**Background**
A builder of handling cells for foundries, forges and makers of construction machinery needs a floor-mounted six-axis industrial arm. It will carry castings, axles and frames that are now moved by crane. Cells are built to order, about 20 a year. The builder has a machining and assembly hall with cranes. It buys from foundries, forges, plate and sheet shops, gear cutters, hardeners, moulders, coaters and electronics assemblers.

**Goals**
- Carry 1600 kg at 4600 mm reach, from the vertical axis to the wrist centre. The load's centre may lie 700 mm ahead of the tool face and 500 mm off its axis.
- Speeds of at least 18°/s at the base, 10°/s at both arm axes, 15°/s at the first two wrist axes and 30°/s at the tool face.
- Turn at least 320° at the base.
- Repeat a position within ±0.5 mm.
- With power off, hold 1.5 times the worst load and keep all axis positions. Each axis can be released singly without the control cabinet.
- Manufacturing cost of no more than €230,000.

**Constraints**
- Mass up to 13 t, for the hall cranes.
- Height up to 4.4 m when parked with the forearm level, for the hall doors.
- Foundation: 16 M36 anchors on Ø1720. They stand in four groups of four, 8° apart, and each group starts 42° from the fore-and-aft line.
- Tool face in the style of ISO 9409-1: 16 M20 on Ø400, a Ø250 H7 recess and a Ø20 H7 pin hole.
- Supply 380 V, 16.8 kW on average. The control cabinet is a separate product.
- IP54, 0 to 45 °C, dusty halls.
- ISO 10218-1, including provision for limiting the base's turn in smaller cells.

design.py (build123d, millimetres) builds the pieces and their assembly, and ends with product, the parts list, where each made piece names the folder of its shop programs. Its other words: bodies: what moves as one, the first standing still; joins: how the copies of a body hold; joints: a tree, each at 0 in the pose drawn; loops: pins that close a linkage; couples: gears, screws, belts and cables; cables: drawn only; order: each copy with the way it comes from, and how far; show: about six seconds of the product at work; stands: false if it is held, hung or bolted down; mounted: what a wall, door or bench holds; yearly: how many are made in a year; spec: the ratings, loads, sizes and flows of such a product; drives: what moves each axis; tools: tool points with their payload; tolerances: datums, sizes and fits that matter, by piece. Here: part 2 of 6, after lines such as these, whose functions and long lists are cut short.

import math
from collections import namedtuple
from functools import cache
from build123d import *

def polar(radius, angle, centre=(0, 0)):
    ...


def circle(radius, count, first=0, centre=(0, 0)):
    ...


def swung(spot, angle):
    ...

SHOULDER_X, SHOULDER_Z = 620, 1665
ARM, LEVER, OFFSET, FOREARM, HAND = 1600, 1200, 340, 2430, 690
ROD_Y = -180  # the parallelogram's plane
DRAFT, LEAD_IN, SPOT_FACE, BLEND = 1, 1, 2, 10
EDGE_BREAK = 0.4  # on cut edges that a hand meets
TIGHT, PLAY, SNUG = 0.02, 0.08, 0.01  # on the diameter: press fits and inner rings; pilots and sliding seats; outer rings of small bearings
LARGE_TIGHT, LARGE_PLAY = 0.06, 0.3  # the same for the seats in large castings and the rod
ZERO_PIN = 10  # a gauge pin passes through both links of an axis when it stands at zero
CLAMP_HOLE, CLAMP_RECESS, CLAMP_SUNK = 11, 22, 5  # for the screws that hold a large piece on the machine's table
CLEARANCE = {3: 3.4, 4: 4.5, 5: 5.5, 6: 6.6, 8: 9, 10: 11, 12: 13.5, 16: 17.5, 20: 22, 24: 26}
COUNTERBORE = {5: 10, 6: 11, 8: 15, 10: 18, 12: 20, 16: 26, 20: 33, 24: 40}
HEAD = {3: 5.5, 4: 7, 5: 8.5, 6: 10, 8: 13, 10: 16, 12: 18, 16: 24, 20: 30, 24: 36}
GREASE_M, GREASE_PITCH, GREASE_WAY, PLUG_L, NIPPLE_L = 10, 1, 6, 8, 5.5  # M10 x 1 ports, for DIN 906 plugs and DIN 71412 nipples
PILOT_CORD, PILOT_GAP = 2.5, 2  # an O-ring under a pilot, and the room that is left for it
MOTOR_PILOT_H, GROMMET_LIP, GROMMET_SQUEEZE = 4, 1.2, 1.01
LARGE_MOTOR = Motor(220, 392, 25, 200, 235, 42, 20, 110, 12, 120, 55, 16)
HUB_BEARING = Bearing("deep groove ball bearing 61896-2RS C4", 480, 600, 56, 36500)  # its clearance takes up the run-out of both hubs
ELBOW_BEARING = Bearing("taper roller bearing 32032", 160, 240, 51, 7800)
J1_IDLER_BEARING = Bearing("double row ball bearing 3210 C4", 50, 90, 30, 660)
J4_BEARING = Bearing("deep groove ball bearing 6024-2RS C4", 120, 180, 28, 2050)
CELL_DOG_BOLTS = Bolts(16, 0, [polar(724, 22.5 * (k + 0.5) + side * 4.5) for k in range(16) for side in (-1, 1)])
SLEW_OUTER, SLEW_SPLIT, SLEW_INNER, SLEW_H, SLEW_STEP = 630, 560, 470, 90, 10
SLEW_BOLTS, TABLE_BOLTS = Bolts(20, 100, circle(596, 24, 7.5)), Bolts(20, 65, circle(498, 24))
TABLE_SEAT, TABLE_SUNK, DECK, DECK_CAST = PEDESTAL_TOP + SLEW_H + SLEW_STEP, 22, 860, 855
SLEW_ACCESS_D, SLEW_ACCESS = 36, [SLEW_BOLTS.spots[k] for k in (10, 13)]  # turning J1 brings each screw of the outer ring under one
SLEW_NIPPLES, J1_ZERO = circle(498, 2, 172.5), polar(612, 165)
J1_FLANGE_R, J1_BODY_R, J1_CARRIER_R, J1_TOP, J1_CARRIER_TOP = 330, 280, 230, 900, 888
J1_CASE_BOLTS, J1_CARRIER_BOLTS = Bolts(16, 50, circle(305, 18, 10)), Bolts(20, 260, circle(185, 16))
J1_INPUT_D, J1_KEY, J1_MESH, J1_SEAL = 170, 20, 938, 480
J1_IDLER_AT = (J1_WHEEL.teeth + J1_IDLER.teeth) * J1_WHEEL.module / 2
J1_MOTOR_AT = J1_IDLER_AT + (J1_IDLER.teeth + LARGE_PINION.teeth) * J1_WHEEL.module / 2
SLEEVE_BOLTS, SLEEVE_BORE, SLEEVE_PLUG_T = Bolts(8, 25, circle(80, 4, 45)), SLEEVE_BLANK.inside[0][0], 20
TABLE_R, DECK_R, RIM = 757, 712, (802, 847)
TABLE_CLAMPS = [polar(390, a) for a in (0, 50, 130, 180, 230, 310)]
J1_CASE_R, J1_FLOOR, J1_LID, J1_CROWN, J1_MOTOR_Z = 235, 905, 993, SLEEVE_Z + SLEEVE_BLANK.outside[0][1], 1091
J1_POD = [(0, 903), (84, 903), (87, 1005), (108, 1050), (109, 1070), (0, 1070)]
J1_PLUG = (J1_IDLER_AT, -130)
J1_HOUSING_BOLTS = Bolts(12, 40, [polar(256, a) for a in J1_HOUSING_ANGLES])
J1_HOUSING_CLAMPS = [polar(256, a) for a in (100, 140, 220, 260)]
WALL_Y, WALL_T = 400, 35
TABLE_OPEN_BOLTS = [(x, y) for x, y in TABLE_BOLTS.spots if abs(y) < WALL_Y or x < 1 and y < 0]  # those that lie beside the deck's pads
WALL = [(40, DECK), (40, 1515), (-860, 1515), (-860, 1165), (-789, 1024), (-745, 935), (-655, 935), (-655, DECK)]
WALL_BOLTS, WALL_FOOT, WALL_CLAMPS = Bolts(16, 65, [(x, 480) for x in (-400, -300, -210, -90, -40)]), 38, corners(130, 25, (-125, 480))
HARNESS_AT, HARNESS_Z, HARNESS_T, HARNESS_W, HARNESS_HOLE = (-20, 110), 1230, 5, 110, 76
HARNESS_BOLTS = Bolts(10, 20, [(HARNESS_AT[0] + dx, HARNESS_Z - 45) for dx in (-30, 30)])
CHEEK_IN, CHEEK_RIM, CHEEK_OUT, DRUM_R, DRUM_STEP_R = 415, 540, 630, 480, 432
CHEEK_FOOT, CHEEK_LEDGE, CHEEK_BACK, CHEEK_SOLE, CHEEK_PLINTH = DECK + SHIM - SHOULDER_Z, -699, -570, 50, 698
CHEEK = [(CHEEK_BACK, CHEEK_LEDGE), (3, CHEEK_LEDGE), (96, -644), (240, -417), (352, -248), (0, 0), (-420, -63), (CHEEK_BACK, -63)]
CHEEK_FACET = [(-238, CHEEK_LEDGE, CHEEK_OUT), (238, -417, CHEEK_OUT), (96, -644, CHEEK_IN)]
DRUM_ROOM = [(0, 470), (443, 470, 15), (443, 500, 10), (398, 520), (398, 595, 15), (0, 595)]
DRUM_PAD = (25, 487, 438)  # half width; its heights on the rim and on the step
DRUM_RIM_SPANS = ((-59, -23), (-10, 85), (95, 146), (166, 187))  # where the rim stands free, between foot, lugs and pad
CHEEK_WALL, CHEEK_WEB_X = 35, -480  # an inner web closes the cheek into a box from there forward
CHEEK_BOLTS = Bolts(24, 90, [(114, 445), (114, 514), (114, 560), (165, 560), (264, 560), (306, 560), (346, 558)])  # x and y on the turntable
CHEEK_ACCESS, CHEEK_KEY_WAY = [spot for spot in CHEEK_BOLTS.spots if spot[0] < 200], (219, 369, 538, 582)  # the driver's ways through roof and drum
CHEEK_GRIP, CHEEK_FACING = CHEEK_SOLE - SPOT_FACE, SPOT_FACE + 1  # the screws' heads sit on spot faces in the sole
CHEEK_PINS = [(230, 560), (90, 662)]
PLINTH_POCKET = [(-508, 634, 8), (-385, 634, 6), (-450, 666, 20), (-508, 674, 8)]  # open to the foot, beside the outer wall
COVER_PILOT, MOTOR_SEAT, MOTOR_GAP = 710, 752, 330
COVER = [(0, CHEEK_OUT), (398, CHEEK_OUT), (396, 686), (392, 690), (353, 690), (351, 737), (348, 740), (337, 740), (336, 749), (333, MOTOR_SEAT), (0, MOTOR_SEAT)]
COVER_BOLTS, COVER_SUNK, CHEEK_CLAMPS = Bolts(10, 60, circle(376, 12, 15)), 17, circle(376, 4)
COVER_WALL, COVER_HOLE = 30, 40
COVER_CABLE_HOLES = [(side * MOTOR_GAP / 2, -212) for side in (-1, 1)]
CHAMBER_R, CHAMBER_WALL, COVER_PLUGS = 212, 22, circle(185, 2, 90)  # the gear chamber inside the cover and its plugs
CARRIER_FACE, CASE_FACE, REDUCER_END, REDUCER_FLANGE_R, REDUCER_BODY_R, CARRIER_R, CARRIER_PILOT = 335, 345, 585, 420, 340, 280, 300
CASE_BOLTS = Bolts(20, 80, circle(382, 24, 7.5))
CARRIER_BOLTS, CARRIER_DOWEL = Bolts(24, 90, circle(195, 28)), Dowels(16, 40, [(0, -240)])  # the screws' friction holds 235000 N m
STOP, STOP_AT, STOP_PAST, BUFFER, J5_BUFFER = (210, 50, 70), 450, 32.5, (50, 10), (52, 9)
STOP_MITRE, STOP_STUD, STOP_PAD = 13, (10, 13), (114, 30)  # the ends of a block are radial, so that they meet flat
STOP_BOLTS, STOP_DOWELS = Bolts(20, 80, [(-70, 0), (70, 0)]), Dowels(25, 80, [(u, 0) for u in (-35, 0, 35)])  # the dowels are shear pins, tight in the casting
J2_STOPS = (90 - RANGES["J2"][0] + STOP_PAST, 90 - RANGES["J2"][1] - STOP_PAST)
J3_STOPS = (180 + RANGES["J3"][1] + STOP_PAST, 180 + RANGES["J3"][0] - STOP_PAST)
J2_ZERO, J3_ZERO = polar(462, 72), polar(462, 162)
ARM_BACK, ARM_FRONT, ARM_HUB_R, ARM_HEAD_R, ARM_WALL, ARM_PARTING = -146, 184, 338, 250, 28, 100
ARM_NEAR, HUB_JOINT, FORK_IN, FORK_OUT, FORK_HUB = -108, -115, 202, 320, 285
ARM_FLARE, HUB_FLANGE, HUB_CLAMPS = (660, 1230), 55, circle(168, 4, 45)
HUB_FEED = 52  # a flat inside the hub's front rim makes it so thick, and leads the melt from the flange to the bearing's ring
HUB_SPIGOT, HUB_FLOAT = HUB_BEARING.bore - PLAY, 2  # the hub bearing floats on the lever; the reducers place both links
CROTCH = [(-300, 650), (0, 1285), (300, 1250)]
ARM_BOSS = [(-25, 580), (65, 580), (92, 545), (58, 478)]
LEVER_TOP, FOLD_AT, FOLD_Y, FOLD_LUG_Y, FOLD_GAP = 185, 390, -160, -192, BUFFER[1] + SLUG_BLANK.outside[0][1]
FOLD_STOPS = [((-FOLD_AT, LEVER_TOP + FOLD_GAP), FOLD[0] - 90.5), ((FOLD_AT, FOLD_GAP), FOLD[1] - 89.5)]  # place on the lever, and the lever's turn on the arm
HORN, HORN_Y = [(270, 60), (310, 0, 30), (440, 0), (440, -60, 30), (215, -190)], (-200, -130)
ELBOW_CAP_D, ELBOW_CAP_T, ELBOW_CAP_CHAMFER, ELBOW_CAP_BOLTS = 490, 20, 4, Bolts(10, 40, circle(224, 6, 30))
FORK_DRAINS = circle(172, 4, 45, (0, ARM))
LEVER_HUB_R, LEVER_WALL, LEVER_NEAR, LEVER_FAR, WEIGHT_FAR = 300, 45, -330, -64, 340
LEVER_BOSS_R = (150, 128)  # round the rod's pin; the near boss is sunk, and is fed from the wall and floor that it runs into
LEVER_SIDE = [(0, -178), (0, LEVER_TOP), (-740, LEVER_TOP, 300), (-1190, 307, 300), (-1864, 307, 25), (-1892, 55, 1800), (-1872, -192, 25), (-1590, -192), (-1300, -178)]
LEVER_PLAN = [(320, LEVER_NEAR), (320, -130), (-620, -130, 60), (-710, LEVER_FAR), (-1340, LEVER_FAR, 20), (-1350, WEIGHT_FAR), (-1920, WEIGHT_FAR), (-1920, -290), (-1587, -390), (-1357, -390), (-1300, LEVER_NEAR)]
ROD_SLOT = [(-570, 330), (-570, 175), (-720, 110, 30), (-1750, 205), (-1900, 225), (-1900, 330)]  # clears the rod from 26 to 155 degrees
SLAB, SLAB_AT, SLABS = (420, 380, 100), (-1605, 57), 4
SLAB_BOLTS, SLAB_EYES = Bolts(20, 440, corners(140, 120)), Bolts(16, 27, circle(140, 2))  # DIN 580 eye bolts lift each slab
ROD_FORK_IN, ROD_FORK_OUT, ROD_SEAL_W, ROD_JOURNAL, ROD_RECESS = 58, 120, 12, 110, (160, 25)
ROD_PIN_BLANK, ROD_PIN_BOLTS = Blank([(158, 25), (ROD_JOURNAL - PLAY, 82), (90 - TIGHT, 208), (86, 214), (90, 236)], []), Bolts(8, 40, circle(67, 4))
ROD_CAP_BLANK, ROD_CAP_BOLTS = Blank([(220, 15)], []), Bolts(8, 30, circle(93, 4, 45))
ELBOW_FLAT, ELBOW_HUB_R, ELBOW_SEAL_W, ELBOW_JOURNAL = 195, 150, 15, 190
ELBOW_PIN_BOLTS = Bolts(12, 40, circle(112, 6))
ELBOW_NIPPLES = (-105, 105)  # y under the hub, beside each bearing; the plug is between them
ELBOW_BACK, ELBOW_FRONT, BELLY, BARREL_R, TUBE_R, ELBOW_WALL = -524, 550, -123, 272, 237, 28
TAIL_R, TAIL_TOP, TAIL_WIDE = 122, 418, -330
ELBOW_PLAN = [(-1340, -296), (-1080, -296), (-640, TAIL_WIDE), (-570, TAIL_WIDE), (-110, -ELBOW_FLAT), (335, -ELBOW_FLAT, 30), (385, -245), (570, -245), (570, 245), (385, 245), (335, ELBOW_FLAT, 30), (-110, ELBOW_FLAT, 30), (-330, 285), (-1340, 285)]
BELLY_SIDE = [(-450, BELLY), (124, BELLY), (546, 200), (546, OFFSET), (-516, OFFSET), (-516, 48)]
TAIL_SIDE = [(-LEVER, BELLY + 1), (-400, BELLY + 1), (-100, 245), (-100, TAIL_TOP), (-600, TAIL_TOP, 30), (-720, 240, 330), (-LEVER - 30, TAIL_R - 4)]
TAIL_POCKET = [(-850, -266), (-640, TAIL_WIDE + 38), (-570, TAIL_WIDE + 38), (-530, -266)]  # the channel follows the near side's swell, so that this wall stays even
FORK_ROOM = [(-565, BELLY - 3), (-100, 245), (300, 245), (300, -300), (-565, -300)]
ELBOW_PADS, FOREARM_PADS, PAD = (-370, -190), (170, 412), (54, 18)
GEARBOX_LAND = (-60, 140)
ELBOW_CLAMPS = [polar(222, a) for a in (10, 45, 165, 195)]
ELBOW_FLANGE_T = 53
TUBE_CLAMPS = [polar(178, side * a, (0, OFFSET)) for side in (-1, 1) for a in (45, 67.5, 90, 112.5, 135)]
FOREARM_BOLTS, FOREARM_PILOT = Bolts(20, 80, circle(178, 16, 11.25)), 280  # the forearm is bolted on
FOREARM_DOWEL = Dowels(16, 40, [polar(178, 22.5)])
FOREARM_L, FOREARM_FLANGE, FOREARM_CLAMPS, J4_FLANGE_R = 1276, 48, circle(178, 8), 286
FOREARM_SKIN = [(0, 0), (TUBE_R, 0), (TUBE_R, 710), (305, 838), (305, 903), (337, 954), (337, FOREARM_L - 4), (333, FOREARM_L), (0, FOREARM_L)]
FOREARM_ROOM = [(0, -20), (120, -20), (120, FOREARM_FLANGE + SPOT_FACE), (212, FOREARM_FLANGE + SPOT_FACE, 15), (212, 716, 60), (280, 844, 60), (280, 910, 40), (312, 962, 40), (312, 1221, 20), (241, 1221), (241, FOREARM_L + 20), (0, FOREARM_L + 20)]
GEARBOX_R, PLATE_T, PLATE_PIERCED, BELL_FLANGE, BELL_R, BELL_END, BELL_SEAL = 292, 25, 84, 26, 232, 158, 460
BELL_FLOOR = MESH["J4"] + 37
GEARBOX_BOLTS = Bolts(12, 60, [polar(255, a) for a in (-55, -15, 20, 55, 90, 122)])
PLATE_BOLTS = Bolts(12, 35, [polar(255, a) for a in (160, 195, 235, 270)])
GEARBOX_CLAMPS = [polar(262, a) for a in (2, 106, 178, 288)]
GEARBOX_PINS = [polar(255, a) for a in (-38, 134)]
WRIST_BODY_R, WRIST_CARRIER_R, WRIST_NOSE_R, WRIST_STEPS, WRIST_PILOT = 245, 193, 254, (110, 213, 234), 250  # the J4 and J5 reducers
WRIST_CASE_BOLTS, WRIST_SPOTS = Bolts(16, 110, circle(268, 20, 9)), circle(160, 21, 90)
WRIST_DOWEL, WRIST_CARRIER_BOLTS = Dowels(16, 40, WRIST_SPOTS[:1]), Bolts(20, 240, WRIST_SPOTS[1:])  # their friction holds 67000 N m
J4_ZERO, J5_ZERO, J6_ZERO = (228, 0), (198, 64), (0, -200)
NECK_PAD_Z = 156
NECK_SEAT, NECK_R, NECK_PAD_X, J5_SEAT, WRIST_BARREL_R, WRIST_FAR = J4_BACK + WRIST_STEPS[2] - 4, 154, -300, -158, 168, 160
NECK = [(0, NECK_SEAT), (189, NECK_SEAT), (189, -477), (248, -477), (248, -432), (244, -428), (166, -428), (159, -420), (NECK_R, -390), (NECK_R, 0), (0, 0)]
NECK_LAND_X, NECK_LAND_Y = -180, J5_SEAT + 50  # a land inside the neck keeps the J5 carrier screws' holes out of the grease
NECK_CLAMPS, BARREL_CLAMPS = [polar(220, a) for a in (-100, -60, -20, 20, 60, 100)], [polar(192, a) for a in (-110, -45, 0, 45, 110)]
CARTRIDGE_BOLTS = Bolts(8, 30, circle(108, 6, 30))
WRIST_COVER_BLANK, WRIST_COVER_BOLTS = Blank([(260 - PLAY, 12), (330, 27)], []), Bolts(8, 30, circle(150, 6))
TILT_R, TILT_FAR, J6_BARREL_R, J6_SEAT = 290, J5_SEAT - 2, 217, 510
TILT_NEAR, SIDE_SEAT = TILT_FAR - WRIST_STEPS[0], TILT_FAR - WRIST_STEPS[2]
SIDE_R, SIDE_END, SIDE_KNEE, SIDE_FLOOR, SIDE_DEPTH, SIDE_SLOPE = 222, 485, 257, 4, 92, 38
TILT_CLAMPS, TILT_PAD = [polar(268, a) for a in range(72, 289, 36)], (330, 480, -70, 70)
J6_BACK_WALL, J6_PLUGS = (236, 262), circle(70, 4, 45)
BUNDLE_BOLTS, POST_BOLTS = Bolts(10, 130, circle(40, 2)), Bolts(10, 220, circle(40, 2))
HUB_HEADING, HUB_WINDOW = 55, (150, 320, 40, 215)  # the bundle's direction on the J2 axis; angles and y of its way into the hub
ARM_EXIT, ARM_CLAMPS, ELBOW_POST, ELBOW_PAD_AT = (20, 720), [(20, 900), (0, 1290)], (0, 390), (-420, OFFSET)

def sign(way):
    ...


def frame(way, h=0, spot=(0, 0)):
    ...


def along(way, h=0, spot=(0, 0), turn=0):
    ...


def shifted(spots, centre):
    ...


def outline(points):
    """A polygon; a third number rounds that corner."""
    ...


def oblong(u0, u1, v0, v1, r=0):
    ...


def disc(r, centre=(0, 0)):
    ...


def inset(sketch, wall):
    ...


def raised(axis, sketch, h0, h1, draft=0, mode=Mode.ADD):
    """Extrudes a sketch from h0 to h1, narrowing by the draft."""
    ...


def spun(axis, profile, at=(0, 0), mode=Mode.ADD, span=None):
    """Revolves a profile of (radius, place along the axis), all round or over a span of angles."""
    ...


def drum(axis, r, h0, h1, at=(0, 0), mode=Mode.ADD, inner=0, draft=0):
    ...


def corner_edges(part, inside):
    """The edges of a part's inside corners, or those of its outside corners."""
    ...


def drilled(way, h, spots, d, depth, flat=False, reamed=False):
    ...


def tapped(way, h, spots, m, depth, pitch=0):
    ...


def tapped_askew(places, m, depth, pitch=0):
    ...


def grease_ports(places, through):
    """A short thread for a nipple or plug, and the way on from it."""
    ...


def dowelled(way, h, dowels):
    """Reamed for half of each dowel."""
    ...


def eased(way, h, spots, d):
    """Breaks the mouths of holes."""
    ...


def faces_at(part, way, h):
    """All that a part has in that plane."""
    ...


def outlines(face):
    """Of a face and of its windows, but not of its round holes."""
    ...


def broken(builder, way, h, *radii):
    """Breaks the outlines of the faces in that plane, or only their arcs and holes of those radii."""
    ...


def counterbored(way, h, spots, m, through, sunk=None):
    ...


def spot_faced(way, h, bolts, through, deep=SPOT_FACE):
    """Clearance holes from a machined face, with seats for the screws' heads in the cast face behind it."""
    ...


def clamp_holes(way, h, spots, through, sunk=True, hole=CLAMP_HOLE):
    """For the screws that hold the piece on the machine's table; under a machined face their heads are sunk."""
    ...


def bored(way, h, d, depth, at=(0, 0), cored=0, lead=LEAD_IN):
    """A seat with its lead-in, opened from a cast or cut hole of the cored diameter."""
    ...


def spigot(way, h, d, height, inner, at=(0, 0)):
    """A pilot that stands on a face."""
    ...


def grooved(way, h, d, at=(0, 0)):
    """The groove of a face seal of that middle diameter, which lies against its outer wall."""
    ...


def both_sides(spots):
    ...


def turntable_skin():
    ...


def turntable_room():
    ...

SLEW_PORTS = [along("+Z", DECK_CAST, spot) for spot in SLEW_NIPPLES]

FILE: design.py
def make_turntable():
    with BuildPart() as table:
        add(turntable_skin())
        add(turntable_room(), mode=Mode.SUBTRACT)
        broken(table, "+Z", DECK)
        spigot("-Z", TABLE_SEAT, 2 * SLEW_INNER - PLAY, 8, 2 * SLEW_INNER - 40)
        bored("+Z", DECK, 2 * J1_BODY_R, DECK - TABLE_SEAT - 4, cored=2 * J1_BODY_R - 8)
        counterbored("+Z", DECK, TABLE_BOLTS.spots, TABLE_BOLTS.m, DECK - TABLE_SEAT, TABLE_SUNK)
        tapped("+Z", DECK, J1_CASE_BOLTS.spots, J1_CASE_BOLTS.m, 33)
        tapped("+Z", DECK, both_sides(CHEEK_BOLTS.spots), CHEEK_BOLTS.m, 62)
        tapped("+Z", DECK, WALL_BOLTS.spots, WALL_BOLTS.m, 32)
        drilled("+Z", DECK, both_sides(CHEEK_PINS), 20, 32, reamed=True)
        drilled("+Z", DECK_CAST, SLEW_ACCESS, SLEW_ACCESS_D, DECK_CAST - TABLE_SEAT)
        drilled("+Z", DECK_CAST, [J1_ZERO], ZERO_PIN, DECK_CAST - TABLE_SEAT, reamed=True)
        grease_ports(SLEW_PORTS, DECK_CAST - TABLE_SEAT + 1)
        tapped("-Z", RIM[0], CELL_DOG_BOLTS.spots, CELL_DOG_BOLTS.m, 26)
        eased("-Z", RIM[0], CELL_DOG_BOLTS.spots, CELL_DOG_BOLTS.m)
        eased("+Z", DECK_CAST, TABLE_OPEN_BOLTS, COUNTERBORE[TABLE_BOLTS.m])
        clamp_holes("+Z", DECK_CAST, TABLE_CLAMPS, DECK_CAST - TABLE_SEAT, sunk=False)
    return table.part


@cache
def rear_wall_skin():
    back = WALL_Y + WALL_T
    with BuildPart() as skin:
        raised("Y", outline([(x, z - 10 * (z == DECK)) for x, z in WALL]), WALL_Y, back, DRAFT)
        raised("Y", oblong(-440, 36, DECK - 10, DECK + 41), back - 1, 520, DRAFT)
        for x in (-350, -155):
            loft([frame("-Y", y) * oblong(x - half, x + half, DECK + 20, top) for y, half, top in ((back - 1, 14, 1400), (515, 12, DECK + 50))], ruled=True)
        raised("Y", outline([(-648, 866), (-470, 866), (-470, 1190), (-608, 1262), (-648, 1225)]), WALL_Y, WALL_Y - 28, 3)
        raised("Y", outline([(-786, 1024), (-755, 960), (-660, 960), (-660, 1024)]), WALL_Y, WALL_Y - 28, 3)
        raised("Y", oblong(-900, 100, DECK - 20, DECK), 300, 600, mode=Mode.SUBTRACT)
    return skin.part


def make_rear_wall():
    with BuildPart() as wall:
        add(rear_wall_skin())
        spot_faced("-Z", DECK, WALL_BOLTS, WALL_FOOT, 4)
        clamp_holes("-Z", DECK, WALL_CLAMPS, WALL_FOOT + 3)
        tapped("-Y", WALL_Y, HARNESS_BOLTS.spots, HARNESS_BOLTS.m, 20)
    return wall.part


def j1_plan(r):
    with BuildSketch() as plan, Locations((J1_IDLER_AT / 2, 0)):
        SlotCenterToCenter(J1_IDLER_AT, 2 * r)
    return plan.sketch


def motor_spots(motor, centre=(0, 0)):
    return circle(motor.circle / 2, 4, 45, centre)


@cache
def j1_housing_skin():
    pod, half = (J1_MOTOR_AT, 0), LARGE_MOTOR.frame / 2
    with BuildPart() as skin:
        raised("Z", j1_plan(J1_CASE_R), J1_FLOOR, J1_LID, DRAFT)
        fillet(skin.edges().group_by(Axis.Z)[-1], 8)
        drum("Z", 275, J1_TOP, J1_TOP + 20, draft=DRAFT)
        drum("Z", 100, J1_LID - 1, J1_CROWN, draft=10)
        drum("Z", 222, J1_LID - 1, 1018, inner=195, draft=5)
        spun("Z", J1_POD, pod)
        raised("Z", oblong(J1_MOTOR_AT - half, J1_MOTOR_AT + half, -half, half, 10), J1_MOTOR_Z - 25, J1_MOTOR_Z)
        for y in (-45, 0, 45):
            raised("Z", oblong(465, 560, y - 11, y + 11), J1_LID - 1, 1052, DRAFT)
        for x in (-50, -25, 0):  # short ribs under the motor's flange
            raised("X", outline([(70, 1000), (half - 3, 1045), (half - 3, J1_MOTOR_Z - 24), (70, J1_MOTOR_Z - 24)]), J1_MOTOR_AT + x - 7, J1_MOTOR_AT + x + 7)
    return skin.part


@cache
def j1_housing_room():
    with BuildPart() as room:
        raised("Z", j1_plan(J1_CASE_R - 27), J1_FLOOR + 17, J1_LID - 15)
        drum("Z", J1_CASE_R - 28, J1_TOP - 20, J1_MESH)
        drum("Z", 61, J1_MESH, J1_CROWN + 10)
        spun("Z", [(0, J1_FLOOR + 16), (62, J1_FLOOR + 16), (62, 1010), (80, 1050), (80, J1_MOTOR_Z + 10), (0, J1_MOTOR_Z + 10)], (J1_MOTOR_AT, 0))
        drum("Z", 30, J1_FLOOR, J1_MESH + 3, (J1_IDLER_AT, 0), Mode.SUBTRACT)
    return room.part


def make_j1_housing():
    idler, pod = (J1_IDLER_AT, 0), (J1_MOTOR_AT, 0)
    with BuildPart() as housing:
        add(j1_housing_skin())
        add(j1_housing_room(), mode=Mode.SUBTRACT)
        spigot("-Z", J1_TOP, 2 * J1_CARRIER_R + 4 - PLAY, 8, 2 * J1_CASE_R - 56)
        grooved("-Z", J1_TOP, J1_SEAL)
        bored("+Z", J1_CROWN, 130, 28, cored=122)
        bored("+Z", J1_LID, 62, J1_LID - J1_MESH, idler)
        bored("+Z", J1_MESH, J1_IDLER_BEARING.bore + PLAY, J1_MESH - J1_FLOOR + 1, idler)
        bored("+Z", J1_MOTOR_Z, LARGE_MOTOR.pilot, MOTOR_PILOT_H + PILOT_GAP, pod, 160)
        counterbored("+Z", J1_TOP + 20, J1_HOUSING_BOLTS.spots, J1_HOUSING_BOLTS.m, 20, SPOT_FACE)
        clamp_holes("-Z", J1_TOP, J1_HOUSING_CLAMPS, 20)
        tapped("+Z", J1_MOTOR_Z, motor_spots(LARGE_MOTOR, pod), 12, 30)
        tapped("+Z", J1_CROWN, SLEEVE_BOLTS.spots, SLEEVE_BOLTS.m, 17)
        for way, h in (("+Z", J1_LID), ("-Z", J1_FLOOR)):
            tapped(way, h, [J1_PLUG], GREASE_M, 20, GREASE_PITCH)
    return housing.part


# ---- Shoulder
def beyond_facet(wall):
    """All that lies outside the cheek's slanted front corner, moved inward by a wall."""
    a, b, c = map(Vector, CHEEK_FACET)
    with BuildPart() as beyond:
        extrude(Plane(a, b - a, (c - a).cross(b - a)).offset(-wall) * oblong(-400, 1200, -800, 800), 600)
    return beyond.part


@cache
def drum_skin():
    with BuildPart() as skin:
        spun("Z", [(0, CHEEK_IN), (DRUM_R + 1, CHEEK_IN), (DRUM_R - 1, CHEEK_RIM - 8), (DRUM_R - 9, CHEEK_RIM), (DRUM_STEP_R + 1, CHEEK_RIM), (DRUM_STEP_R - 1, CHEEK_OUT - 4), (DRUM_STEP_R - 5, CHEEK_OUT), (0, CHEEK_OUT)])
    return skin.part


@cache
def cheek_skin():
    with BuildPart() as plinth:
        raised("Z", oblong(CHEEK_BACK, 100, CHEEK_FOOT - 10, CHEEK_LEDGE + 6), CHEEK_IN, CHEEK_PLINTH, DRAFT)
        drum("Y", DECK_R - 2, CHEEK_FOOT, CHEEK_LEDGE + 10, (-SHOULDER_X, 0), Mode.INTERSECT)
    with BuildPart() as skin:
        raised("Z", outline(CHEEK), CHEEK_IN, CHEEK_OUT, DRAFT)
        add(beyond_facet(0), mode=Mode.SUBTRACT)
        raised("Y", outline([(CHEEK_BACK - 5, 600), (CHEEK_BACK + 82, CHEEK_OUT + 2), (CHEEK_BACK - 5, CHEEK_OUT + 2)]), CHEEK_LEDGE - 1, 0, mode=Mode.SUBTRACT)
        add(plinth.part)
        add(drum_skin())
        half, on_rim, on_step = DRUM_PAD
        for top, face in ((on_rim, CHEEK_RIM - 40), (on_step, CHEEK_RIM + 45)):
            raised("Z", outline([(-half - 16, top - 16), (half + 16, top - 16), (half, top), (-half, top)]), CHEEK_IN, face, DRAFT)
        raised("Z", outline([(-484, 260), (-380, 260), (-380, -70), (-440, -70)]), CHEEK_IN, CHEEK_RIM - 12, DRAFT)  # lugs, on which the far cheek has its stops
        raised("Z", outline([polar(r, a) for r, a in ((450, -11), (506, -11), (506, -22), (450, -22))]), CHEEK_IN, CHEEK_RIM - 40, DRAFT)
    return skin.part


@cache
def cheek_room():
    back, floor, outer = CHEEK_BACK + CHEEK_WALL, CHEEK_FOOT + CHEEK_SOLE, CHEEK_OUT - CHEEK_WALL
    x0, x1, y0, y1 = CHEEK_KEY_WAY
    with BuildPart() as sole:
        raised("Z", oblong(-300, 0, floor, CHEEK_LEDGE), CHEEK_IN + CHEEK_WALL, outer)
        drum("Y", DECK_R - CHEEK_WALL, CHEEK_FOOT, CHEEK_LEDGE, (-SHOULDER_X, 0), Mode.INTERSECT)
    with BuildPart() as room:
        raised("Z", outline([(back, floor), (-240, floor), (-100, -720), (60, -625), (200, -405), (0, -200), (-420, -105), (back, -105)]), CHEEK_IN + CHEEK_WALL, outer)
        add(beyond_facet(CHEEK_WALL), mode=Mode.SUBTRACT)
        fillet(room.edges(), BLEND)
        add(sole.part)
        raised("Y", outline(PLINTH_POCKET), CHEEK_FOOT - 20, CHEEK_LEDGE - 20)
        raised("Z", oblong(back, CHEEK_WEB_X, floor, -105, 8), CHEEK_IN - 10, outer - 2 * BLEND)
        raised("Z", oblong(-200, -100, -620, -525, 30), CHEEK_IN - 10, 480)  # the motor cables come in here
        add(drum_skin(), mode=Mode.SUBTRACT)
        spun("Z", DRUM_ROOM)
        raised("Z", outline([(-457, 236), (-340, 236), (-340, 140), (-445, 140)]), 470, 500)
        drum("Z", REDUCER_BODY_R - 4, CHEEK_IN - 10, 480)
        drum("Z", COVER_PILOT / 2 - 4, 590, CHEEK_OUT + 10)
        raised("Y", oblong(-195, -105, 522, 590, 20), -470, -300)  # and go on into the drum
        raised("Y", oblong(x0 - SHOULDER_X, x1 - SHOULDER_X, y0, y1, 20), floor, DRUM_R)
    return room.part


def stop_spots(fixings, *angles):
    """The screws or dowels of stop blocks that stand across a radius at those angles."""
    return fixings._replace(spots=[polar(u, angle + 90, polar(STOP_AT, angle)) for angle in angles for u, _ in fixings.spots])


def stop_pad(angle, less=0):
    """The pad under the block that an arm carries at that angle."""
    with BuildSketch() as pad, Locations(polar(STOP_AT, angle)):
        RectangleRounded(2 * (STOP_PAD[1] - less), 2 * (STOP_PAD[0] - less), 10, rotation=angle)
    return pad.sketch


def cheek_of(side, stops, zero):
    """side: 1 for the near cheek, -1 for its mirror image."""
    flip = lambda spots: [(side * u, v) for u, v in spots]
    foot = lambda spots: flip(shifted(spots, (-SHOULDER_X, 0)))
    stops = [90 - side * (90 - angle) for angle in stops]
    with BuildPart() as cheek:
        add(cheek_skin())
        add(cheek_room(), mode=Mode.SUBTRACT)
        inner_face = faces_at(cheek.part, "-Z", CHEEK_IN)[0]
        front = CHEEK[1:4]
        sides = [edge for edge in inner_face.outer_wire().edges().filter_by(GeomType.LINE) if not front[0][0] < edge.center().X < front[-1][0] + 1]
        chamfer(sides + [edge for window in outlines(inner_face)[1:] for edge in window.edges()], EDGE_BREAK)
        for start, end in zip(front, front[1:]):
            a, b = Vector(*start, CHEEK_IN), Vector(*end, CHEEK_IN)
            extrude(Plane(a, (b - a).cross(Axis.Z.direction), b - a) * outline([(-EDGE_BREAK, 0), (1, 0), (1, -1 - EDGE_BREAK)]), (b - a).length - 2, mode=Mode.SUBTRACT)
        for span in DRUM_RIM_SPANS:
            spun("Z", [(DRUM_R + 1 - EDGE_BREAK, CHEEK_IN), (DRUM_R + 2, CHEEK_IN), (DRUM_R + 2, CHEEK_IN + 1 + EDGE_BREAK)], span=span, mode=Mode.SUBTRACT)
        outer_face = faces_at(cheek.part, "+Z", CHEEK_OUT)[0]
        chamfer([edge for edge in outer_face.edges().filter_by(GeomType.LINE) if edge.center().Y > front[-1][1] + 10], EDGE_BREAK)  # beside the drum, by hand
        if side < 0:
            mirror(about=Plane.YZ, mode=Mode.REPLACE)
        bored("-Z", CHEEK_IN, 2 * REDUCER_BODY_R, 56, cored=2 * REDUCER_BODY_R - 8)
        bored("+Z", CHEEK_OUT, COVER_PILOT, 10, cored=COVER_PILOT - 8)
        tapped("-Z", CHEEK_IN, CASE_BOLTS.spots, CASE_BOLTS.m, 38)
        tapped("+Z", CHEEK_OUT, COVER_BOLTS.spots, COVER_BOLTS.m, 22)
        tapped("-Z", CHEEK_IN, stop_spots(STOP_BOLTS, *stops).spots, STOP_BOLTS.m, 36)
        dowelled("-Z", CHEEK_IN, stop_spots(STOP_DOWELS, *stops))
        drilled("+Z", CHEEK_RIM, flip([zero]), ZERO_PIN + 2, CHEEK_RIM - CHEEK_IN - 45)
        eased("+Z", CHEEK_RIM, flip([zero]), ZERO_PIN + 2)
        drilled("-Z", CHEEK_IN, flip([zero]), ZERO_PIN, 47, reamed=True)
        spot_faced("-Y", CHEEK_FOOT, CHEEK_BOLTS._replace(spots=foot(CHEEK_BOLTS.spots)), CHEEK_GRIP, CHEEK_FACING)
        for spot, through in zip(foot(CHEEK_PINS), (CHEEK_SOLE, CHEEK_LEDGE + 6 - CHEEK_FOOT)):
            drilled("-Y", CHEEK_FOOT, [spot], 20, through + 2, reamed=True)
        drilled("+Y", CHEEK[-1][1], foot(CHEEK_ACCESS), HEAD[CHEEK_BOLTS.m] + 2, 55)
        chamfer([edge for edge in cheek.edges(Select.LAST) if edge.geom_type in (GeomType.CIRCLE, GeomType.ELLIPSE) and edge.length > 100], EDGE_BREAK)  # by hand
        clamp_holes("-Z", CHEEK_IN, CHEEK_CLAMPS, 55, hole=CLEARANCE[8])
        clamp_holes("+Z", CHEEK_OUT, CHEEK_CLAMPS, 35, hole=CLEARANCE[8])
    return cheek.part


def make_near_cheek():
    return cheek_of(1, J3_STOPS, J3_ZERO)


def make_far_cheek():
    return cheek_of(-1, J2_STOPS, J2_ZERO)


@cache
def shoulder_cover_skin():
    with BuildPart() as skin:
        spun("Z", COVER)
        spun("Z", [(0, REDUCER_END), (CHAMBER_R + CHAMBER_WALL, REDUCER_END), (CHAMBER_R + CHAMBER_WALL, CHEEK_OUT), (0, CHEEK_OUT)])
    return skin.part


@cache
def shoulder_cover_room():
    with BuildPart() as room:
        spun("Z", [(0, REDUCER_END - 10), (CHAMBER_R, REDUCER_END - 10), (CHAMBER_R, 722, BLEND), (0, 722)])
        spun("Z", [(CHAMBER_R + CHAMBER_WALL, CHEEK_OUT - 15), (340, CHEEK_OUT - 15), (340, 668, BLEND), (322, 680), (322, 722, BLEND), (CHAMBER_R + CHAMBER_WALL, 722, BLEND)])
    return room.part


def make_shoulder_cover():
    with BuildPart() as cover:
        add(shoulder_cover_skin())
        add(shoulder_cover_room(), mode=Mode.SUBTRACT)
        spigot("-Z", CHEEK_OUT, COVER_PILOT - LARGE_PLAY, 8, 680)
        grooved("-Z", REDUCER_END, 2 * CHAMBER_R + CHAMBER_WALL)
        for motor in circle(MOTOR_GAP / 2, 2):
            bored("+Z", MOTOR_SEAT, LARGE_MOTOR.pilot, MOTOR_PILOT_H + PILOT_GAP, motor)
            bored("+Z", MOTOR_SEAT - MOTOR_PILOT_H - PILOT_GAP, 88, 36, motor, lead=0)
            tapped("+Z", MOTOR_SEAT, motor_spots(LARGE_MOTOR, motor), 12, 21)
        counterbored("+Z", 690, COVER_BOLTS.spots, COVER_BOLTS.m, 690 - CHEEK_OUT, COVER_SUNK)
        drilled("+Z", MOTOR_SEAT, COVER_CABLE_HOLES, COVER_HOLE, COVER_WALL + 1)
        tapped("+Z", MOTOR_SEAT, COVER_PLUGS, GREASE_M, COVER_WALL + 3, GREASE_PITCH)
    return cover.part


# ---- Lower arm and lever
def arm_side(wall=0):
    with BuildSketch() as side:
        add(outline([(ARM_BACK + wall, 0), (330 - wall, 0), (ARM_FRONT - wall, 520, 500 + wall), (ARM_FRONT - wall, ARM), (ARM_BACK + wall, ARM)]))
        Circle(ARM_HUB_R - wall)
        with Locations((0, ARM)):
            Circle(ARM_HEAD_R - wall)
        for near in ((ARM_BACK, 300), (270, 190), (ARM_BACK, ARM - 200), (ARM_FRONT, ARM - 170)):
            fillet(side.vertices().sort_by_distance((*near, 0))[0], 150 + wall)
    return side.sketch


def arm_front(wall=0):
    """The arm seen from the front, above its hub."""
    low, high = ARM_FLARE
    return [(FORK_OUT - wall, ARM + 300), (wall - FORK_OUT, ARM + 300), (wall - FORK_OUT, high - 60 + wall / 5, 500 - wall), (ARM_NEAR + wall, low + wall / 5, 500 + wall)]


def fork_slot(wall=0):
    (x0, z0), (x1, z1), (x2, z2) = CROTCH
    return outline([(x0, z0 - 3.2 * wall), (x1, z1 - 1.6 * wall, 60), (x2, z2 - wall), (x2, ARM + 300), (x0, ARM + 300)])


def fold_face(k, across):
    """A point in the face of the arm's lug that meets the lever's top (0) or its horn (1)."""
    (x, z), turn = FOLD_STOPS[k]
    return swung((x + across, z), turn)

def fold_seat(k):
    """Where a buffer stands on that face, which leans by the draft."""
    return Rot(0, -FOLD_STOPS[k][1], 0) * along("-Z", FOLD_STOPS[k][0][1], (FOLD_STOPS[k][0][0], ARM_NEAR + 1)) * Rot(-DRAFT, 0, 0) * Pos(0, ARM_NEAR + 1 - FOLD_Y, 0)


@cache
def lower_arm_skin():
    with BuildPart() as skin:
        for end in (-FORK_OUT - 5, FORK_OUT + 5):
            raised("Y", arm_side(), ARM_PARTING, end, DRAFT)
        raised("X", outline([(ARM_NEAR, -400), (FORK_OUT, -400), *arm_front()]), -400, 400, mode=Mode.INTERSECT)
        raised("Y", fork_slot(), -FORK_IN, FORK_IN, mode=Mode.SUBTRACT)
        fillet([e for e in corner_edges(skin.part, True) if e.center().Z > ARM / 2], BLEND)
        for z in ARM_FLARE:  # shallow saddles across the back
            for end in (-FORK_OUT - 5, FORK_OUT + 5):
                spun("Y", [(0, ARM_PARTING), (150, ARM_PARTING), (150 + abs(end - ARM_PARTING) / 57, end), (0, end)], (ARM_BACK - 141, z), Mode.SUBTRACT)
        drum("Y", ARM_HUB_R - 8, ARM_NEAR + 1, HUB_JOINT)
        drum("Y", CARRIER_R - 10, FORK_OUT - 1, CARRIER_FACE, draft=5)
        raised("Y", stop_pad(90), FORK_OUT - 1, CARRIER_FACE, 5)
        raised("Y", outline([fold_face(0, 40), fold_face(0, -110), *ARM_BOSS, fold_face(1, 30), fold_face(1, -30)]), ARM_NEAR + 1, FOLD_LUG_Y, DRAFT)
    return skin.part


@cache
def lower_arm_room():
    flange, seat, (first, last, near, far) = CARRIER_FACE - HUB_FLANGE - SPOT_FACE, HUB_JOINT + HUB_BEARING.width + 20, HUB_WINDOW
    hub = [(ARM_NEAR + ARM_WALL, ARM_HUB_R + 140, 100), (seat, ARM_HUB_R + 20, 100), (seat, -400), (flange, -400), (flange, STOP_AT + 60, 200), (FORK_OUT - ARM_WALL, STOP_AT + 130, 200)]  # its flanges run out into the walls
    with BuildPart() as room:
        raised("Y", arm_side(ARM_WALL + 4) & oblong(-ARM_HUB_R, ARM_HUB_R - HUB_FEED, -ARM_HUB_R, 2 * ARM), -FORK_OUT, FORK_OUT)
        raised("X", outline(hub + arm_front(ARM_WALL)), -400, 400, mode=Mode.INTERSECT)
        fillet(corner_edges(room.part, False), BLEND)
        raised("Y", fork_slot(ARM_WALL), -FORK_IN - 35, FORK_IN + 35, mode=Mode.SUBTRACT)
        raised("Y", inset(outline([fold_face(0, 40), fold_face(0, -110), *ARM_BOSS]), ARM_WALL - 4), 0, FOLD_LUG_Y + ARM_WALL)
        drum("Y", HUB_BEARING.outer / 2 - 18, HUB_JOINT - 10, 0)
        drum("Y", CARRIER_PILOT / 2 - 4, flange - 5, CARRIER_FACE + 10)
        raised("Y", outline([(0, 0), *(polar(480, first + (last - first) * k / 3) for k in range(4))]), near, far)  # the harness enters the hub here
        drum("Y", HARNESS_HOLE / 2 - 4, flange, FORK_OUT + 10, ARM_EXIT)  # and leaves by the far wall
        for side in (-1, 1):
            drum("Y", 206, side * (FORK_IN + 35), side * (FORK_OUT + 10), (0, ARM))
            drum("Y", 135, side * FORK_IN, side * FORK_HUB, (0, ARM), Mode.SUBTRACT)
            drum("Y", ELBOW_JOURNAL / 2 - 4, side * (FORK_IN - 10), side * FORK_OUT, (0, ARM))
    return room.part


def make_lower_arm():
    with BuildPart() as arm:
        add(lower_arm_skin())
        add(lower_arm_room(), mode=Mode.SUBTRACT)
        bored("+Y", CARRIER_FACE, CARRIER_PILOT, 12, cored=CARRIER_PILOT - 8)
        bored("-Y", HUB_JOINT, HUB_BEARING.outer - LARGE_TIGHT, HUB_BEARING.width, cored=HUB_BEARING.outer - 36)
        spot_faced("+Y", CARRIER_FACE, CARRIER_BOLTS, HUB_FLANGE)
        clamp_holes("+Y", CARRIER_FACE, HUB_CLAMPS, HUB_FLANGE + SPOT_FACE)
        tapped("+Y", CARRIER_FACE, stop_spots(STOP_BOLTS, 90).spots, STOP_BOLTS.m, 36)
        dowelled("+Y", CARRIER_FACE, stop_spots(STOP_DOWELS, 90))
        dowelled("+Y", CARRIER_FACE, CARRIER_DOWEL)
        drilled("+Y", FORK_OUT, [J2_ZERO], ZERO_PIN, 20, reamed=True)
        tapped_askew([fold_seat(0), fold_seat(1)], *STOP_STUD)
        bored("+Y", FORK_OUT, HARNESS_HOLE, ARM_WALL + 1, ARM_EXIT, HARNESS_HOLE - 8, 0)
        tapped("+Y", FORK_OUT, [spot for at in ARM_CLAMPS for spot in shifted(BUNDLE_BOLTS.spots, at)], BUNDLE_BOLTS.m, ARM_WALL + 3)
        for way in ("-Y", "+Y"):
            bored(way, sign(way) * FORK_HUB, ELBOW_JOURNAL, FORK_HUB - FORK_IN + 1, (0, ARM), ELBOW_JOURNAL - 8)
            tapped(way, sign(way) * FORK_OUT, shifted(ELBOW_CAP_BOLTS.spots, (0, ARM)), ELBOW_CAP_BOLTS.m, 24)
            clamp_holes(way, sign(way) * (FORK_IN + 35), FORK_DRAINS, 35, sunk=False)
        tapped("-Y", -FORK_HUB, shifted(ELBOW_PIN_BOLTS.spots, (0, ARM)), ELBOW_PIN_BOLTS.m, 26)
    return arm.part


def rod_fork(at):
    """The bores and threads of a fork that takes one end of the rod."""
    wide, deep = ROD_RECESS
    for way in ("-Y", "+Y"):
        face = ROD_Y + sign(way) * ROD_FORK_OUT
        bored(way, face, wide, deep, at, ROD_JOURNAL - 8)
        bored(way, face - sign(way) * deep, ROD_JOURNAL, ROD_FORK_OUT - ROD_FORK_IN - deep + 1, at, ROD_JOURNAL - 8)
        tapped(way, face, shifted(ROD_CAP_BOLTS.spots, at), ROD_CAP_BOLTS.m, 19)
    tapped("-Y", ROD_Y - ROD_FORK_OUT + deep, shifted(ROD_PIN_BOLTS.spots, at), ROD_PIN_BOLTS.m, 19)


@cache
def lever_skin():
    with BuildSketch() as side:
        add(outline(LEVER_SIDE))
        Circle(LEVER_HUB_R)
        fillet([side.vertices().sort_by_distance((-240, z, 0))[0] for z in (-178, LEVER_TOP)], 120)
    with BuildPart() as skin:
        for end in (-400, WEIGHT_FAR + 10):
            raised("Y", side.sketch, ROD_Y, end, DRAFT)
        raised("Z", outline([(*p, 40) if p[1] < -300 and p[0] < 0 else p for p in LEVER_PLAN]), -400, 400, mode=Mode.INTERSECT)
        fillet([e for e in skin.edges() if e.bounding_box().max.Y < -285 and not side_seam(skin.part, e)], 14)
        drum("Y", CARRIER_R - 10, LEVER_NEAR + 1, -CARRIER_FACE)
        raised("Y", stop_pad(180), LEVER_NEAR + 1, -CARRIER_FACE)
        drum("Y", HUB_BEARING.bore / 2 + 15, -131, HUB_JOINT - HUB_FLOAT, draft=5)
        for end in HORN_Y:
            raised("Y", outline(HORN), ROD_Y, end, DRAFT)
        drum("Y", 114, LEVER_FAR - 1, ROD_Y + ROD_FORK_OUT, (-LEVER, 0))
        loft([frame("-Y", y) * outline([(-1600 + lean, -170), (-1385 - lean, -170), (-1385 - lean, -243 + lean), (-1570, -208 + lean)]) for y, lean in ((ROD_Y, 0), (-80, 2))], ruled=True)  # keel under the weight
    return skin.part


def side_seam(part, edge):
    """True where the two faces at an edge run into each other without a corner."""
    a, b = (f.normal_at(edge @ 0.5) for f in part.faces() if any(edge.is_same(e) for e in f.edges()))
    return a.dot(b) > 0.9


def slab_outline(room=0, at=(0, 0)):
    u, v = (size / 2 + room for size in SLAB[:2])
    return oblong(at[0] - u, at[0] + u, at[1] - v, at[1] + v, 30)


@cache
def lever_room():
    wall, pivot, flange = LEVER_WALL, (-LEVER, 0), HUB_FLANGE + SPOT_FACE - CARRIER_FACE
    with BuildPart() as hub:
        spun("Y", [(0, flange), (LEVER_HUB_R - 40, flange, BLEND), (LEVER_HUB_R - 40, -165, BLEND), (0, -165)])
    with BuildPart() as room:
        raised("Y", outline([(-200, -133), (-200, 140), (-745, 140), (-1195, 260), (-1825, 260), (-1838, 55), (-1828, -140), (-1300, -133)]), -400, 0)
        raised("Z", outline([(0, flange), (-500, flange), (-600, LEVER_NEAR + wall), (-1318, LEVER_NEAR + wall), (-1375, -345), (-1580, -345), (-1900, -250), (-1900, -110), (-725, -110), (-635, -170), (0, -170)]), -400, 400, mode=Mode.INTERSECT)
        fillet(corner_edges(room.part, False), BLEND)
        raised("Y", outline([(-1545, -120), (-1412, -120), (-1412, -205), (-1545, -178)]), -157, -122)
        add(hub.part)
        drum("Y", HUB_BEARING.bore / 2 - 22, -170, -50)
        drum("Y", CARRIER_PILOT / 2 - 4, -CARRIER_FACE - 10, -270)
        for r, y0, y1 in ((LEVER_BOSS_R[0], ROD_Y - ROD_FORK_IN, -400), (LEVER_BOSS_R[1], ROD_Y + ROD_FORK_IN, 0)):
            drum("Y", r, y0, y1, pivot, Mode.SUBTRACT)
        drum("Y", ROD_JOURNAL / 2 - 4, LEVER_NEAR - 10, LEVER_FAR + 15, pivot)
        drum("Y", 108, LEVER_NEAR - 10, ROD_Y - ROD_FORK_OUT - 4, pivot)
        raised("Y", outline(ROD_SLOT), ROD_Y - ROD_FORK_IN, ROD_Y + ROD_FORK_IN)
        raised("Y", outline(ROD_SLOT) & oblong(-690, 0, 0, 400), ROD_Y, LEVER_FAR + 20)
        raised("Y", slab_outline(5, SLAB_AT), WEIGHT_FAR - SLABS * SLAB[2], WEIGHT_FAR + 10)
    return room.part


def make_lever():
    with BuildPart() as lever:
        add(lever_skin())
        add(lever_room(), mode=Mode.SUBTRACT)
        spigot("+Y", HUB_JOINT - HUB_FLOAT, HUB_SPIGOT, HUB_BEARING.width + HUB_FLOAT, HUB_BEARING.bore - 44)
        bored("-Y", -CARRIER_FACE, CARRIER_PILOT, 12, cored=CARRIER_PILOT - 8)
        bored("-Y", ROD_Y - ROD_FORK_OUT - 4, 214, 4, (-LEVER, 0), ROD_JOURNAL - 8, 0)
        bored("-Y", LEVER_NEAR - 20, 224, ROD_Y - ROD_FORK_OUT - LEVER_NEAR + 20, (-LEVER, 0), 216, 0)
        rod_fork((-LEVER, 0))
        spot_faced("-Y", -CARRIER_FACE, CARRIER_BOLTS, HUB_FLANGE)
        clamp_holes("-Y", -CARRIER_FACE, HUB_CLAMPS, HUB_FLANGE + SPOT_FACE)
        tapped("-Y", -CARRIER_FACE, stop_spots(STOP_BOLTS, 180).spots, STOP_BOLTS.m, 36)
        dowelled("-Y", -CARRIER_FACE, stop_spots(STOP_DOWELS, 180))
        dowelled("-Y", -CARRIER_FACE, CARRIER_DOWEL)
        drilled("-Y", LEVER_NEAR, [J3_ZERO], ZERO_PIN, 20, reamed=True)
        tapped("+Y", WEIGHT_FAR - SLABS * SLAB[2], shifted(SLAB_BOLTS.spots, SLAB_AT), SLAB_BOLTS.m, 56)
    return lever.part


# ---- Elbow housing and forearm
def fork_clearance(wall=0):
    """What the lower arm's fork sweeps beside the elbow housing."""
    with BuildSketch() as swept:
        add(outline([(x - 1.6 * wall * (x < 0), z) for x, z in FORK_ROOM]))
        Circle(ARM_HEAD_R + 6 + wall)
        add(oblong(0, 400, -400, 400), mode=Mode.SUBTRACT)
    return swept.sketch


@cache
def elbow_housing_skin():
    axis, eye = (0, OFFSET), (-LEVER, 0)
    with BuildSketch() as belly:
        add(outline(BELLY_SIDE))
        Circle(ELBOW_HUB_R)
    with BuildSketch() as tail_side:
        add(outline(TAIL_SIDE))
        add(disc(TAIL_R + 1, eye))
    with BuildPart() as tail:
        raised("Y", tail_side.sketch, LEVER_FAR, TAIL_WIDE - 10)
        raised("X", oblong(-262, 300, 175, 700, 2 * BLEND), -LEVER, ELBOW_BACK + 4, mode=Mode.SUBTRACT)
        spun("X", [(0, -715), (GEARBOX_R + 5, -715, 2 * BLEND), (GEARBOX_R + 5, ELBOW_BACK + 4), (0, ELBOW_BACK + 4)], axis, Mode.SUBTRACT)
    with BuildPart() as skin:
        spun("X", [(0, ELBOW_BACK + 4), (BARREL_R, ELBOW_BACK + 4), (BARREL_R, 30), (TUBE_R, 193), (TUBE_R, ELBOW_FRONT), (0, ELBOW_FRONT)], axis)
        for side in (-1, 1):
            raised("Y", belly.sketch, 0, side * ELBOW_FLAT, DRAFT)
        add(tail.part)
        raised("Z", outline(ELBOW_PLAN), -200, 700, mode=Mode.INTERSECT)
        fillet([e for e in corner_edges(skin.part, True) if abs(e.center().Y - LEVER_FAR) < 1 and e.center().Z < 0], BLEND)
        for side in (-1, 1):
            raised("Y", fork_clearance(), side * ELBOW_FLAT, side * 350, mode=Mode.SUBTRACT)
        spun("X", [(BELL_R, ELBOW_BACK), (BARREL_R - 1, ELBOW_BACK), (BARREL_R - 1, ELBOW_BACK + 5), (BELL_R, ELBOW_BACK + 5)], axis, span=GEARBOX_LAND)
        drum("Y", 112, ROD_Y - ROD_FORK_OUT, ROD_Y + ROD_FORK_OUT, eye)
        raised("Y", oblong(-480, -260, OFFSET - 70, OFFSET + 70, 10), BARREL_R - 20, BARREL_R + 1)  # it lies on this pad while it is machined
        for x in ELBOW_PADS:
            drum("Z", PAD[0] / 2 + 2, OFFSET + BARREL_R - 10, OFFSET + BARREL_R + PAD[1], (x, 0), draft=5)
    return skin.part


@cache
def elbow_housing_room():
    axis, wall = (0, OFFSET), ELBOW_WALL
    with BuildPart() as channel:  # the tail is an open channel
        raised("Y", outline([(-1060, -140), (-470, -140), (-516, -20), (-516, 140), (-850, 140), (-1060, 105)]), -100, -268)
        fillet(channel.edges().filter_by(lambda e: e.center().Z > 100), BLEND)
        loft([frame("+X", x) * outline([(y, -140), (-200, -140), (-200, 140), (y, 140, BLEND)]) for x, y in TAIL_POCKET], ruled=True)
        drum("X", GEARBOX_R + 38, -750, -500, axis, Mode.SUBTRACT)
        raised("Y", fork_clearance(wall), wall - ELBOW_FLAT, -350, mode=Mode.SUBTRACT)
        raised("Y", oblong(-LEVER - 140, -1050, -140, 200), ROD_Y - ROD_FORK_IN, ROD_Y + ROD_FORK_IN)
        drum("Y", ROD_JOURNAL / 2 - 4, ROD_Y - ROD_FORK_OUT - 10, ROD_Y + ROD_FORK_OUT + 10, (-LEVER, 0))
    with BuildPart() as room:
        spun("X", [(0, -485), (BARREL_R - wall, -485), (BARREL_R - wall, 27), (TUBE_R - 26, 190), (TUBE_R - 26, ELBOW_FRONT - ELBOW_FLANGE_T, 15), (0, ELBOW_FRONT - ELBOW_FLANGE_T)], axis)
        raised("Y", outline([(-432, BELLY + wall + 4, 30), (112, BELLY + wall + 4, 30), (450, 168), (450, OFFSET), (-484, OFFSET), (-484, 52, 30)]), wall - ELBOW_FLAT, ELBOW_FLAT - wall)
        raised("Y", outline([(-483, -20), (-200, 210), (-200, TAIL_TOP - 32), (-483, TAIL_TOP - 32)]), -100, TAIL_WIDE)
        raised("Z", inset(outline([p[:2] for p in ELBOW_PLAN]), wall), -200, 700, mode=Mode.INTERSECT)
        for side in (-1, 1):
            raised("Y", fork_clearance(wall), side * (ELBOW_FLAT - wall), side * 350, mode=Mode.SUBTRACT)
        drum("Y", ELBOW_HUB_R, -300, 300, mode=Mode.SUBTRACT)
        drum("Y", ELBOW_BEARING.outer / 2 - 12, -ELBOW_FLAT - 10, ELBOW_FLAT + 10)
        drum("X", BELL_R + 6, ELBOW_BACK - 10, -480, axis)
        drum("X", FOREARM_PILOT / 2 - 4, 490, ELBOW_FRONT + 10, axis)
        add(channel.part)
    return room.part


ELBOW_PORTS = [along("-Z", max(abs(y) - GREASE_M, 0) * math.tan(math.radians(DRAFT)) - ELBOW_HUB_R, (0, y)) for y in (*ELBOW_NIPPLES, 0)]


def make_elbow_housing():
    axis = (0, OFFSET)
    with BuildPart() as housing:
        add(elbow_housing_skin())
        add(elbow_housing_room(), mode=Mode.SUBTRACT)
        broken(housing, "+X", ELBOW_FRONT, TUBE_R)
        for way in ("-Y", "+Y"):
            broken(housing, way, ROD_Y + sign(way) * ROD_FORK_OUT, 112)
            broken(housing, way, ROD_Y + sign(way) * (ROD_FORK_OUT - 4), TAIL_R + 1)
            broken(housing, way, ROD_Y - sign(way) * ROD_FORK_IN, TAIL_R + 1)  # inside the fork, by hand
        bored("+X", ELBOW_FRONT, FOREARM_PILOT, 12, axis, FOREARM_PILOT - 8)
        for way in ("-Y", "+Y"):
            bored(way, sign(way) * ELBOW_FLAT, ELBOW_BEARING.outer - LARGE_TIGHT, ELBOW_SEAL_W + ELBOW_BEARING.width, cored=ELBOW_BEARING.outer - 24)
            clamp_holes(way, sign(way) * ELBOW_FLAT, ELBOW_CLAMPS, ELBOW_WALL, sunk=False)
        rod_fork((-LEVER, 0))
        tapped("+X", ELBOW_FRONT, shifted(FOREARM_BOLTS.spots, axis), FOREARM_BOLTS.m, 60)
        dowelled("+X", ELBOW_FRONT, FOREARM_DOWEL._replace(spots=shifted(FOREARM_DOWEL.spots, axis)))
        clamp_holes("+X", ELBOW_FRONT, TUBE_CLAMPS, 56)
        broken(housing, "-X", ELBOW_FRONT - ELBOW_FLANGE_T, FOREARM_BOLTS.m / 2, CLAMP_HOLE / 2)  # where the holes come out behind the flange, by hand
        grease_ports(ELBOW_PORTS, 45)
        tapped("+Y", ELBOW_FLAT, shifted(POST_BOLTS.spots, ELBOW_POST), POST_BOLTS.m, ELBOW_WALL + 3)
        tapped("+Y", BARREL_R + 1, shifted([swung(spot, 90) for spot in BUNDLE_BOLTS.spots], ELBOW_PAD_AT), BUNDLE_BOLTS.m, 22)
        tapped("-X", ELBOW_BACK, shifted(GEARBOX_BOLTS.spots, axis), GEARBOX_BOLTS.m, 26)
        drilled("-X", ELBOW_BACK, shifted(GEARBOX_PINS, axis), 10, 22, reamed=True)
        tapped("+Z", OFFSET + BARREL_R + PAD[1], [(x, 0) for x in ELBOW_PADS], 12, 22)
    return housing.part


@cache
def forearm_skin():
    with BuildPart() as skin:
        spun("X", FOREARM_SKIN)
        for x in FOREARM_PADS:
            drum("Z", PAD[0] / 2 + 4, TUBE_R - 10, TUBE_R + PAD[1], (x, 0), draft=5)
    return skin.part


@cache
def forearm_room():
    with BuildPart() as room:
        spun("X", FOREARM_ROOM)
    return room.part


def make_forearm():
    with BuildPart() as forearm:
        add(forearm_skin())
        add(forearm_room(), mode=Mode.SUBTRACT)
        spigot("-X", 0, FOREARM_PILOT - PLAY, 8, 240)
        bored("+X", FOREARM_L, 2 * WRIST_BODY_R, 56, cored=2 * WRIST_BODY_R - 8)
        spot_faced("-X", 0, FOREARM_BOLTS, FOREARM_FLANGE)
        dowelled("-X", 0, FOREARM_DOWEL)
        clamp_holes("-X", 0, FOREARM_CLAMPS, FOREARM_FLANGE + SPOT_FACE)
        tapped("+X", FOREARM_L, WRIST_CASE_BOLTS.spots, WRIST_CASE_BOLTS.m, 30)
        tapped("+Z", TUBE_R + PAD[1], [(x, 0) for x in FOREARM_PADS], 12, 22)
    return forearm.part


@cache
def gear_case_skin():
    with BuildPart() as skin:
        spun("Z", [(0, PLATE_T), (GEARBOX_R, PLATE_T), (GEARBOX_R - 1, PLATE_T + BELL_FLANGE), (BELL_R + 2, PLATE_T + BELL_FLANGE), (BELL_R, BELL_FLOOR + 15, 12), (116, BELL_FLOOR + 15, 6), (112, BELL_END), (0, BELL_END)])
    return skin.part


@cache
def gear_case_room():
    with BuildPart() as room:
        spun("Z", [(0, PLATE_T - 10), (217, PLATE_T - 10), (217, BELL_FLOOR, 8), (82, BELL_FLOOR), (82, BELL_END + 10), (0, BELL_END + 10)])
    return room.part


def make_gear_case():
    with BuildPart() as case:
        add(gear_case_skin())
        add(gear_case_room(), mode=Mode.SUBTRACT)
        bored("-Z", BELL_FLOOR, J4_BEARING.outer - SNUG, J4_BEARING.width, cored=164)
        grooved("-Z", PLATE_T, BELL_SEAL)
        drilled("-Z", PLATE_T, GEARBOX_BOLTS.spots, CLEARANCE[GEARBOX_BOLTS.m], BELL_FLANGE + 1)
        tapped("-Z", PLATE_T, PLATE_BOLTS.spots, PLATE_BOLTS.m, BELL_FLANGE + 4)
        drilled("-Z", PLATE_T, GEARBOX_PINS, 10, BELL_FLANGE + 2, reamed=True)
        clamp_holes("-Z", PLATE_T, GEARBOX_CLAMPS, BELL_FLANGE + 4)
        clamp_holes("+Z", PLATE_T + BELL_FLANGE, GEARBOX_CLAMPS, 0)
    return case.part


# ---- Wrist
@cache
def wrist_housing_skin():
    with BuildPart() as skin:
        spun("X", NECK)
        spun("Y", [(0, J5_SEAT), (210, J5_SEAT), (210, J5_SEAT + 44), (WRIST_BARREL_R + 8, J5_SEAT + 46), (WRIST_BARREL_R, J5_SEAT + 54), (WRIST_BARREL_R, WRIST_FAR), (0, WRIST_FAR)])
        drum("Z", 28, -NECK_PAD_Z, NECK_PAD_Z, (NECK_PAD_X, 0))
        raised("Y", oblong(150, 210, -80, 80), J5_SEAT, J5_SEAT + 44)  # it stands on this pad while the neck is machined
    return skin.part


@cache
def wrist_housing_room():
    with BuildPart() as room:
        spun("X", [(0, NECK_SEAT - 20), (92, NECK_SEAT - 20), (92, -432), (120, -404), (120, 0), (0, 0)])
        raised("Z", outline([(NECK_LAND_X - 20, NECK_LAND_Y - 20), (0, NECK_LAND_Y - 20), (0, NECK_LAND_Y), (NECK_LAND_X, NECK_LAND_Y)]), -60, 60, mode=Mode.SUBTRACT)
        spun("Y", [(0, J5_SEAT - 20), (102, J5_SEAT - 20), (102, J5_SEAT + 30), (136, J5_SEAT + 60), (136, 124), (126, 134), (126, WRIST_FAR + 10), (0, WRIST_FAR + 10)])
    return room.part


def make_wrist_housing():
    with BuildPart() as housing:
        add(wrist_housing_skin())
        add(wrist_housing_room(), mode=Mode.SUBTRACT)
        spigot("-X", NECK_SEAT, WRIST_PILOT - PLAY, 8, 184)
        spigot("-Y", J5_SEAT, WRIST_PILOT - PLAY, 8, 204)
        bored("-X", NECK_SEAT - 8, 192, 66, cored=184)
        bored("+Y", WRIST_FAR, 260, WRIST_COVER_BLANK.outside[0][1] + PILOT_GAP, cored=252)
        tapped("-X", NECK_SEAT, WRIST_CARRIER_BOLTS.spots, WRIST_CARRIER_BOLTS.m, 34)
        tapped("-Y", J5_SEAT, WRIST_CARRIER_BOLTS.spots, WRIST_CARRIER_BOLTS.m, 33)
        for way, h in (("-X", NECK_SEAT), ("-Y", J5_SEAT)):
            dowelled(way, h, WRIST_DOWEL)
        drilled("-X", -477, [J4_ZERO], ZERO_PIN, 51, reamed=True)
        drilled("-Y", J5_SEAT, [J5_ZERO], ZERO_PIN, 47, reamed=True)
        tapped("-X", NECK_SEAT - 8, CARTRIDGE_BOLTS.spots, CARTRIDGE_BOLTS.m, 18)
        tapped("+Y", WRIST_FAR, WRIST_COVER_BOLTS.spots, WRIST_COVER_BOLTS.m, 24)
        clamp_holes("-X", -477, NECK_CLAMPS, 49, sunk=False)
        clamp_holes("-Y", J5_SEAT, BARREL_CLAMPS, 46)
        for way in ("-Z", "+Z"):
            tapped(way, sign(way) * NECK_PAD_Z, [(NECK_PAD_X, 0)], 10, 16)
    return housing.part


def side_outline(wall=0):
    with BuildSketch() as side:
        add(oblong(0, SIDE_END + 10, wall - SIDE_R, SIDE_R - wall))
        Circle(SIDE_R - wall)
        Circle(SIDE_END - wall, mode=Mode.INTERSECT)
    return side.sketch


@cache
def tilt_housing_skin():
    with BuildSketch() as web:
        add(outline([polar(TILT_R, -76), (340, -SIDE_R + 3), (340, SIDE_R - 3), polar(TILT_R, 76)]))
        Circle(TILT_R)
    with BuildPart() as skin:
        raised("Y", side_outline(), SIDE_SEAT, -100)
        raised("Y", oblong(-300, 305, -300, 300), TILT_FAR, 0, mode=Mode.SUBTRACT)
        drum("Y", J4_FLANGE_R + 4, SIDE_SEAT - 1, 0, mode=Mode.SUBTRACT)
        raised("Y", web.sketch, TILT_NEAR, TILT_FAR)
        spun("X", [(0, J6_BACK_WALL[0]), (105, J6_BACK_WALL[0]), (J6_BARREL_R, 304), (J6_BARREL_R, J6_SEAT), (0, J6_SEAT)])
        raised("Y", oblong(*TILT_PAD, 10), J6_BARREL_R - 20, J6_BARREL_R + 1)  # it lies and stands on these pads while it is machined
        raised("Y", oblong(-TILT_R - 1, 20 - TILT_R, -55, 55), TILT_NEAR, TILT_FAR)
    return skin.part
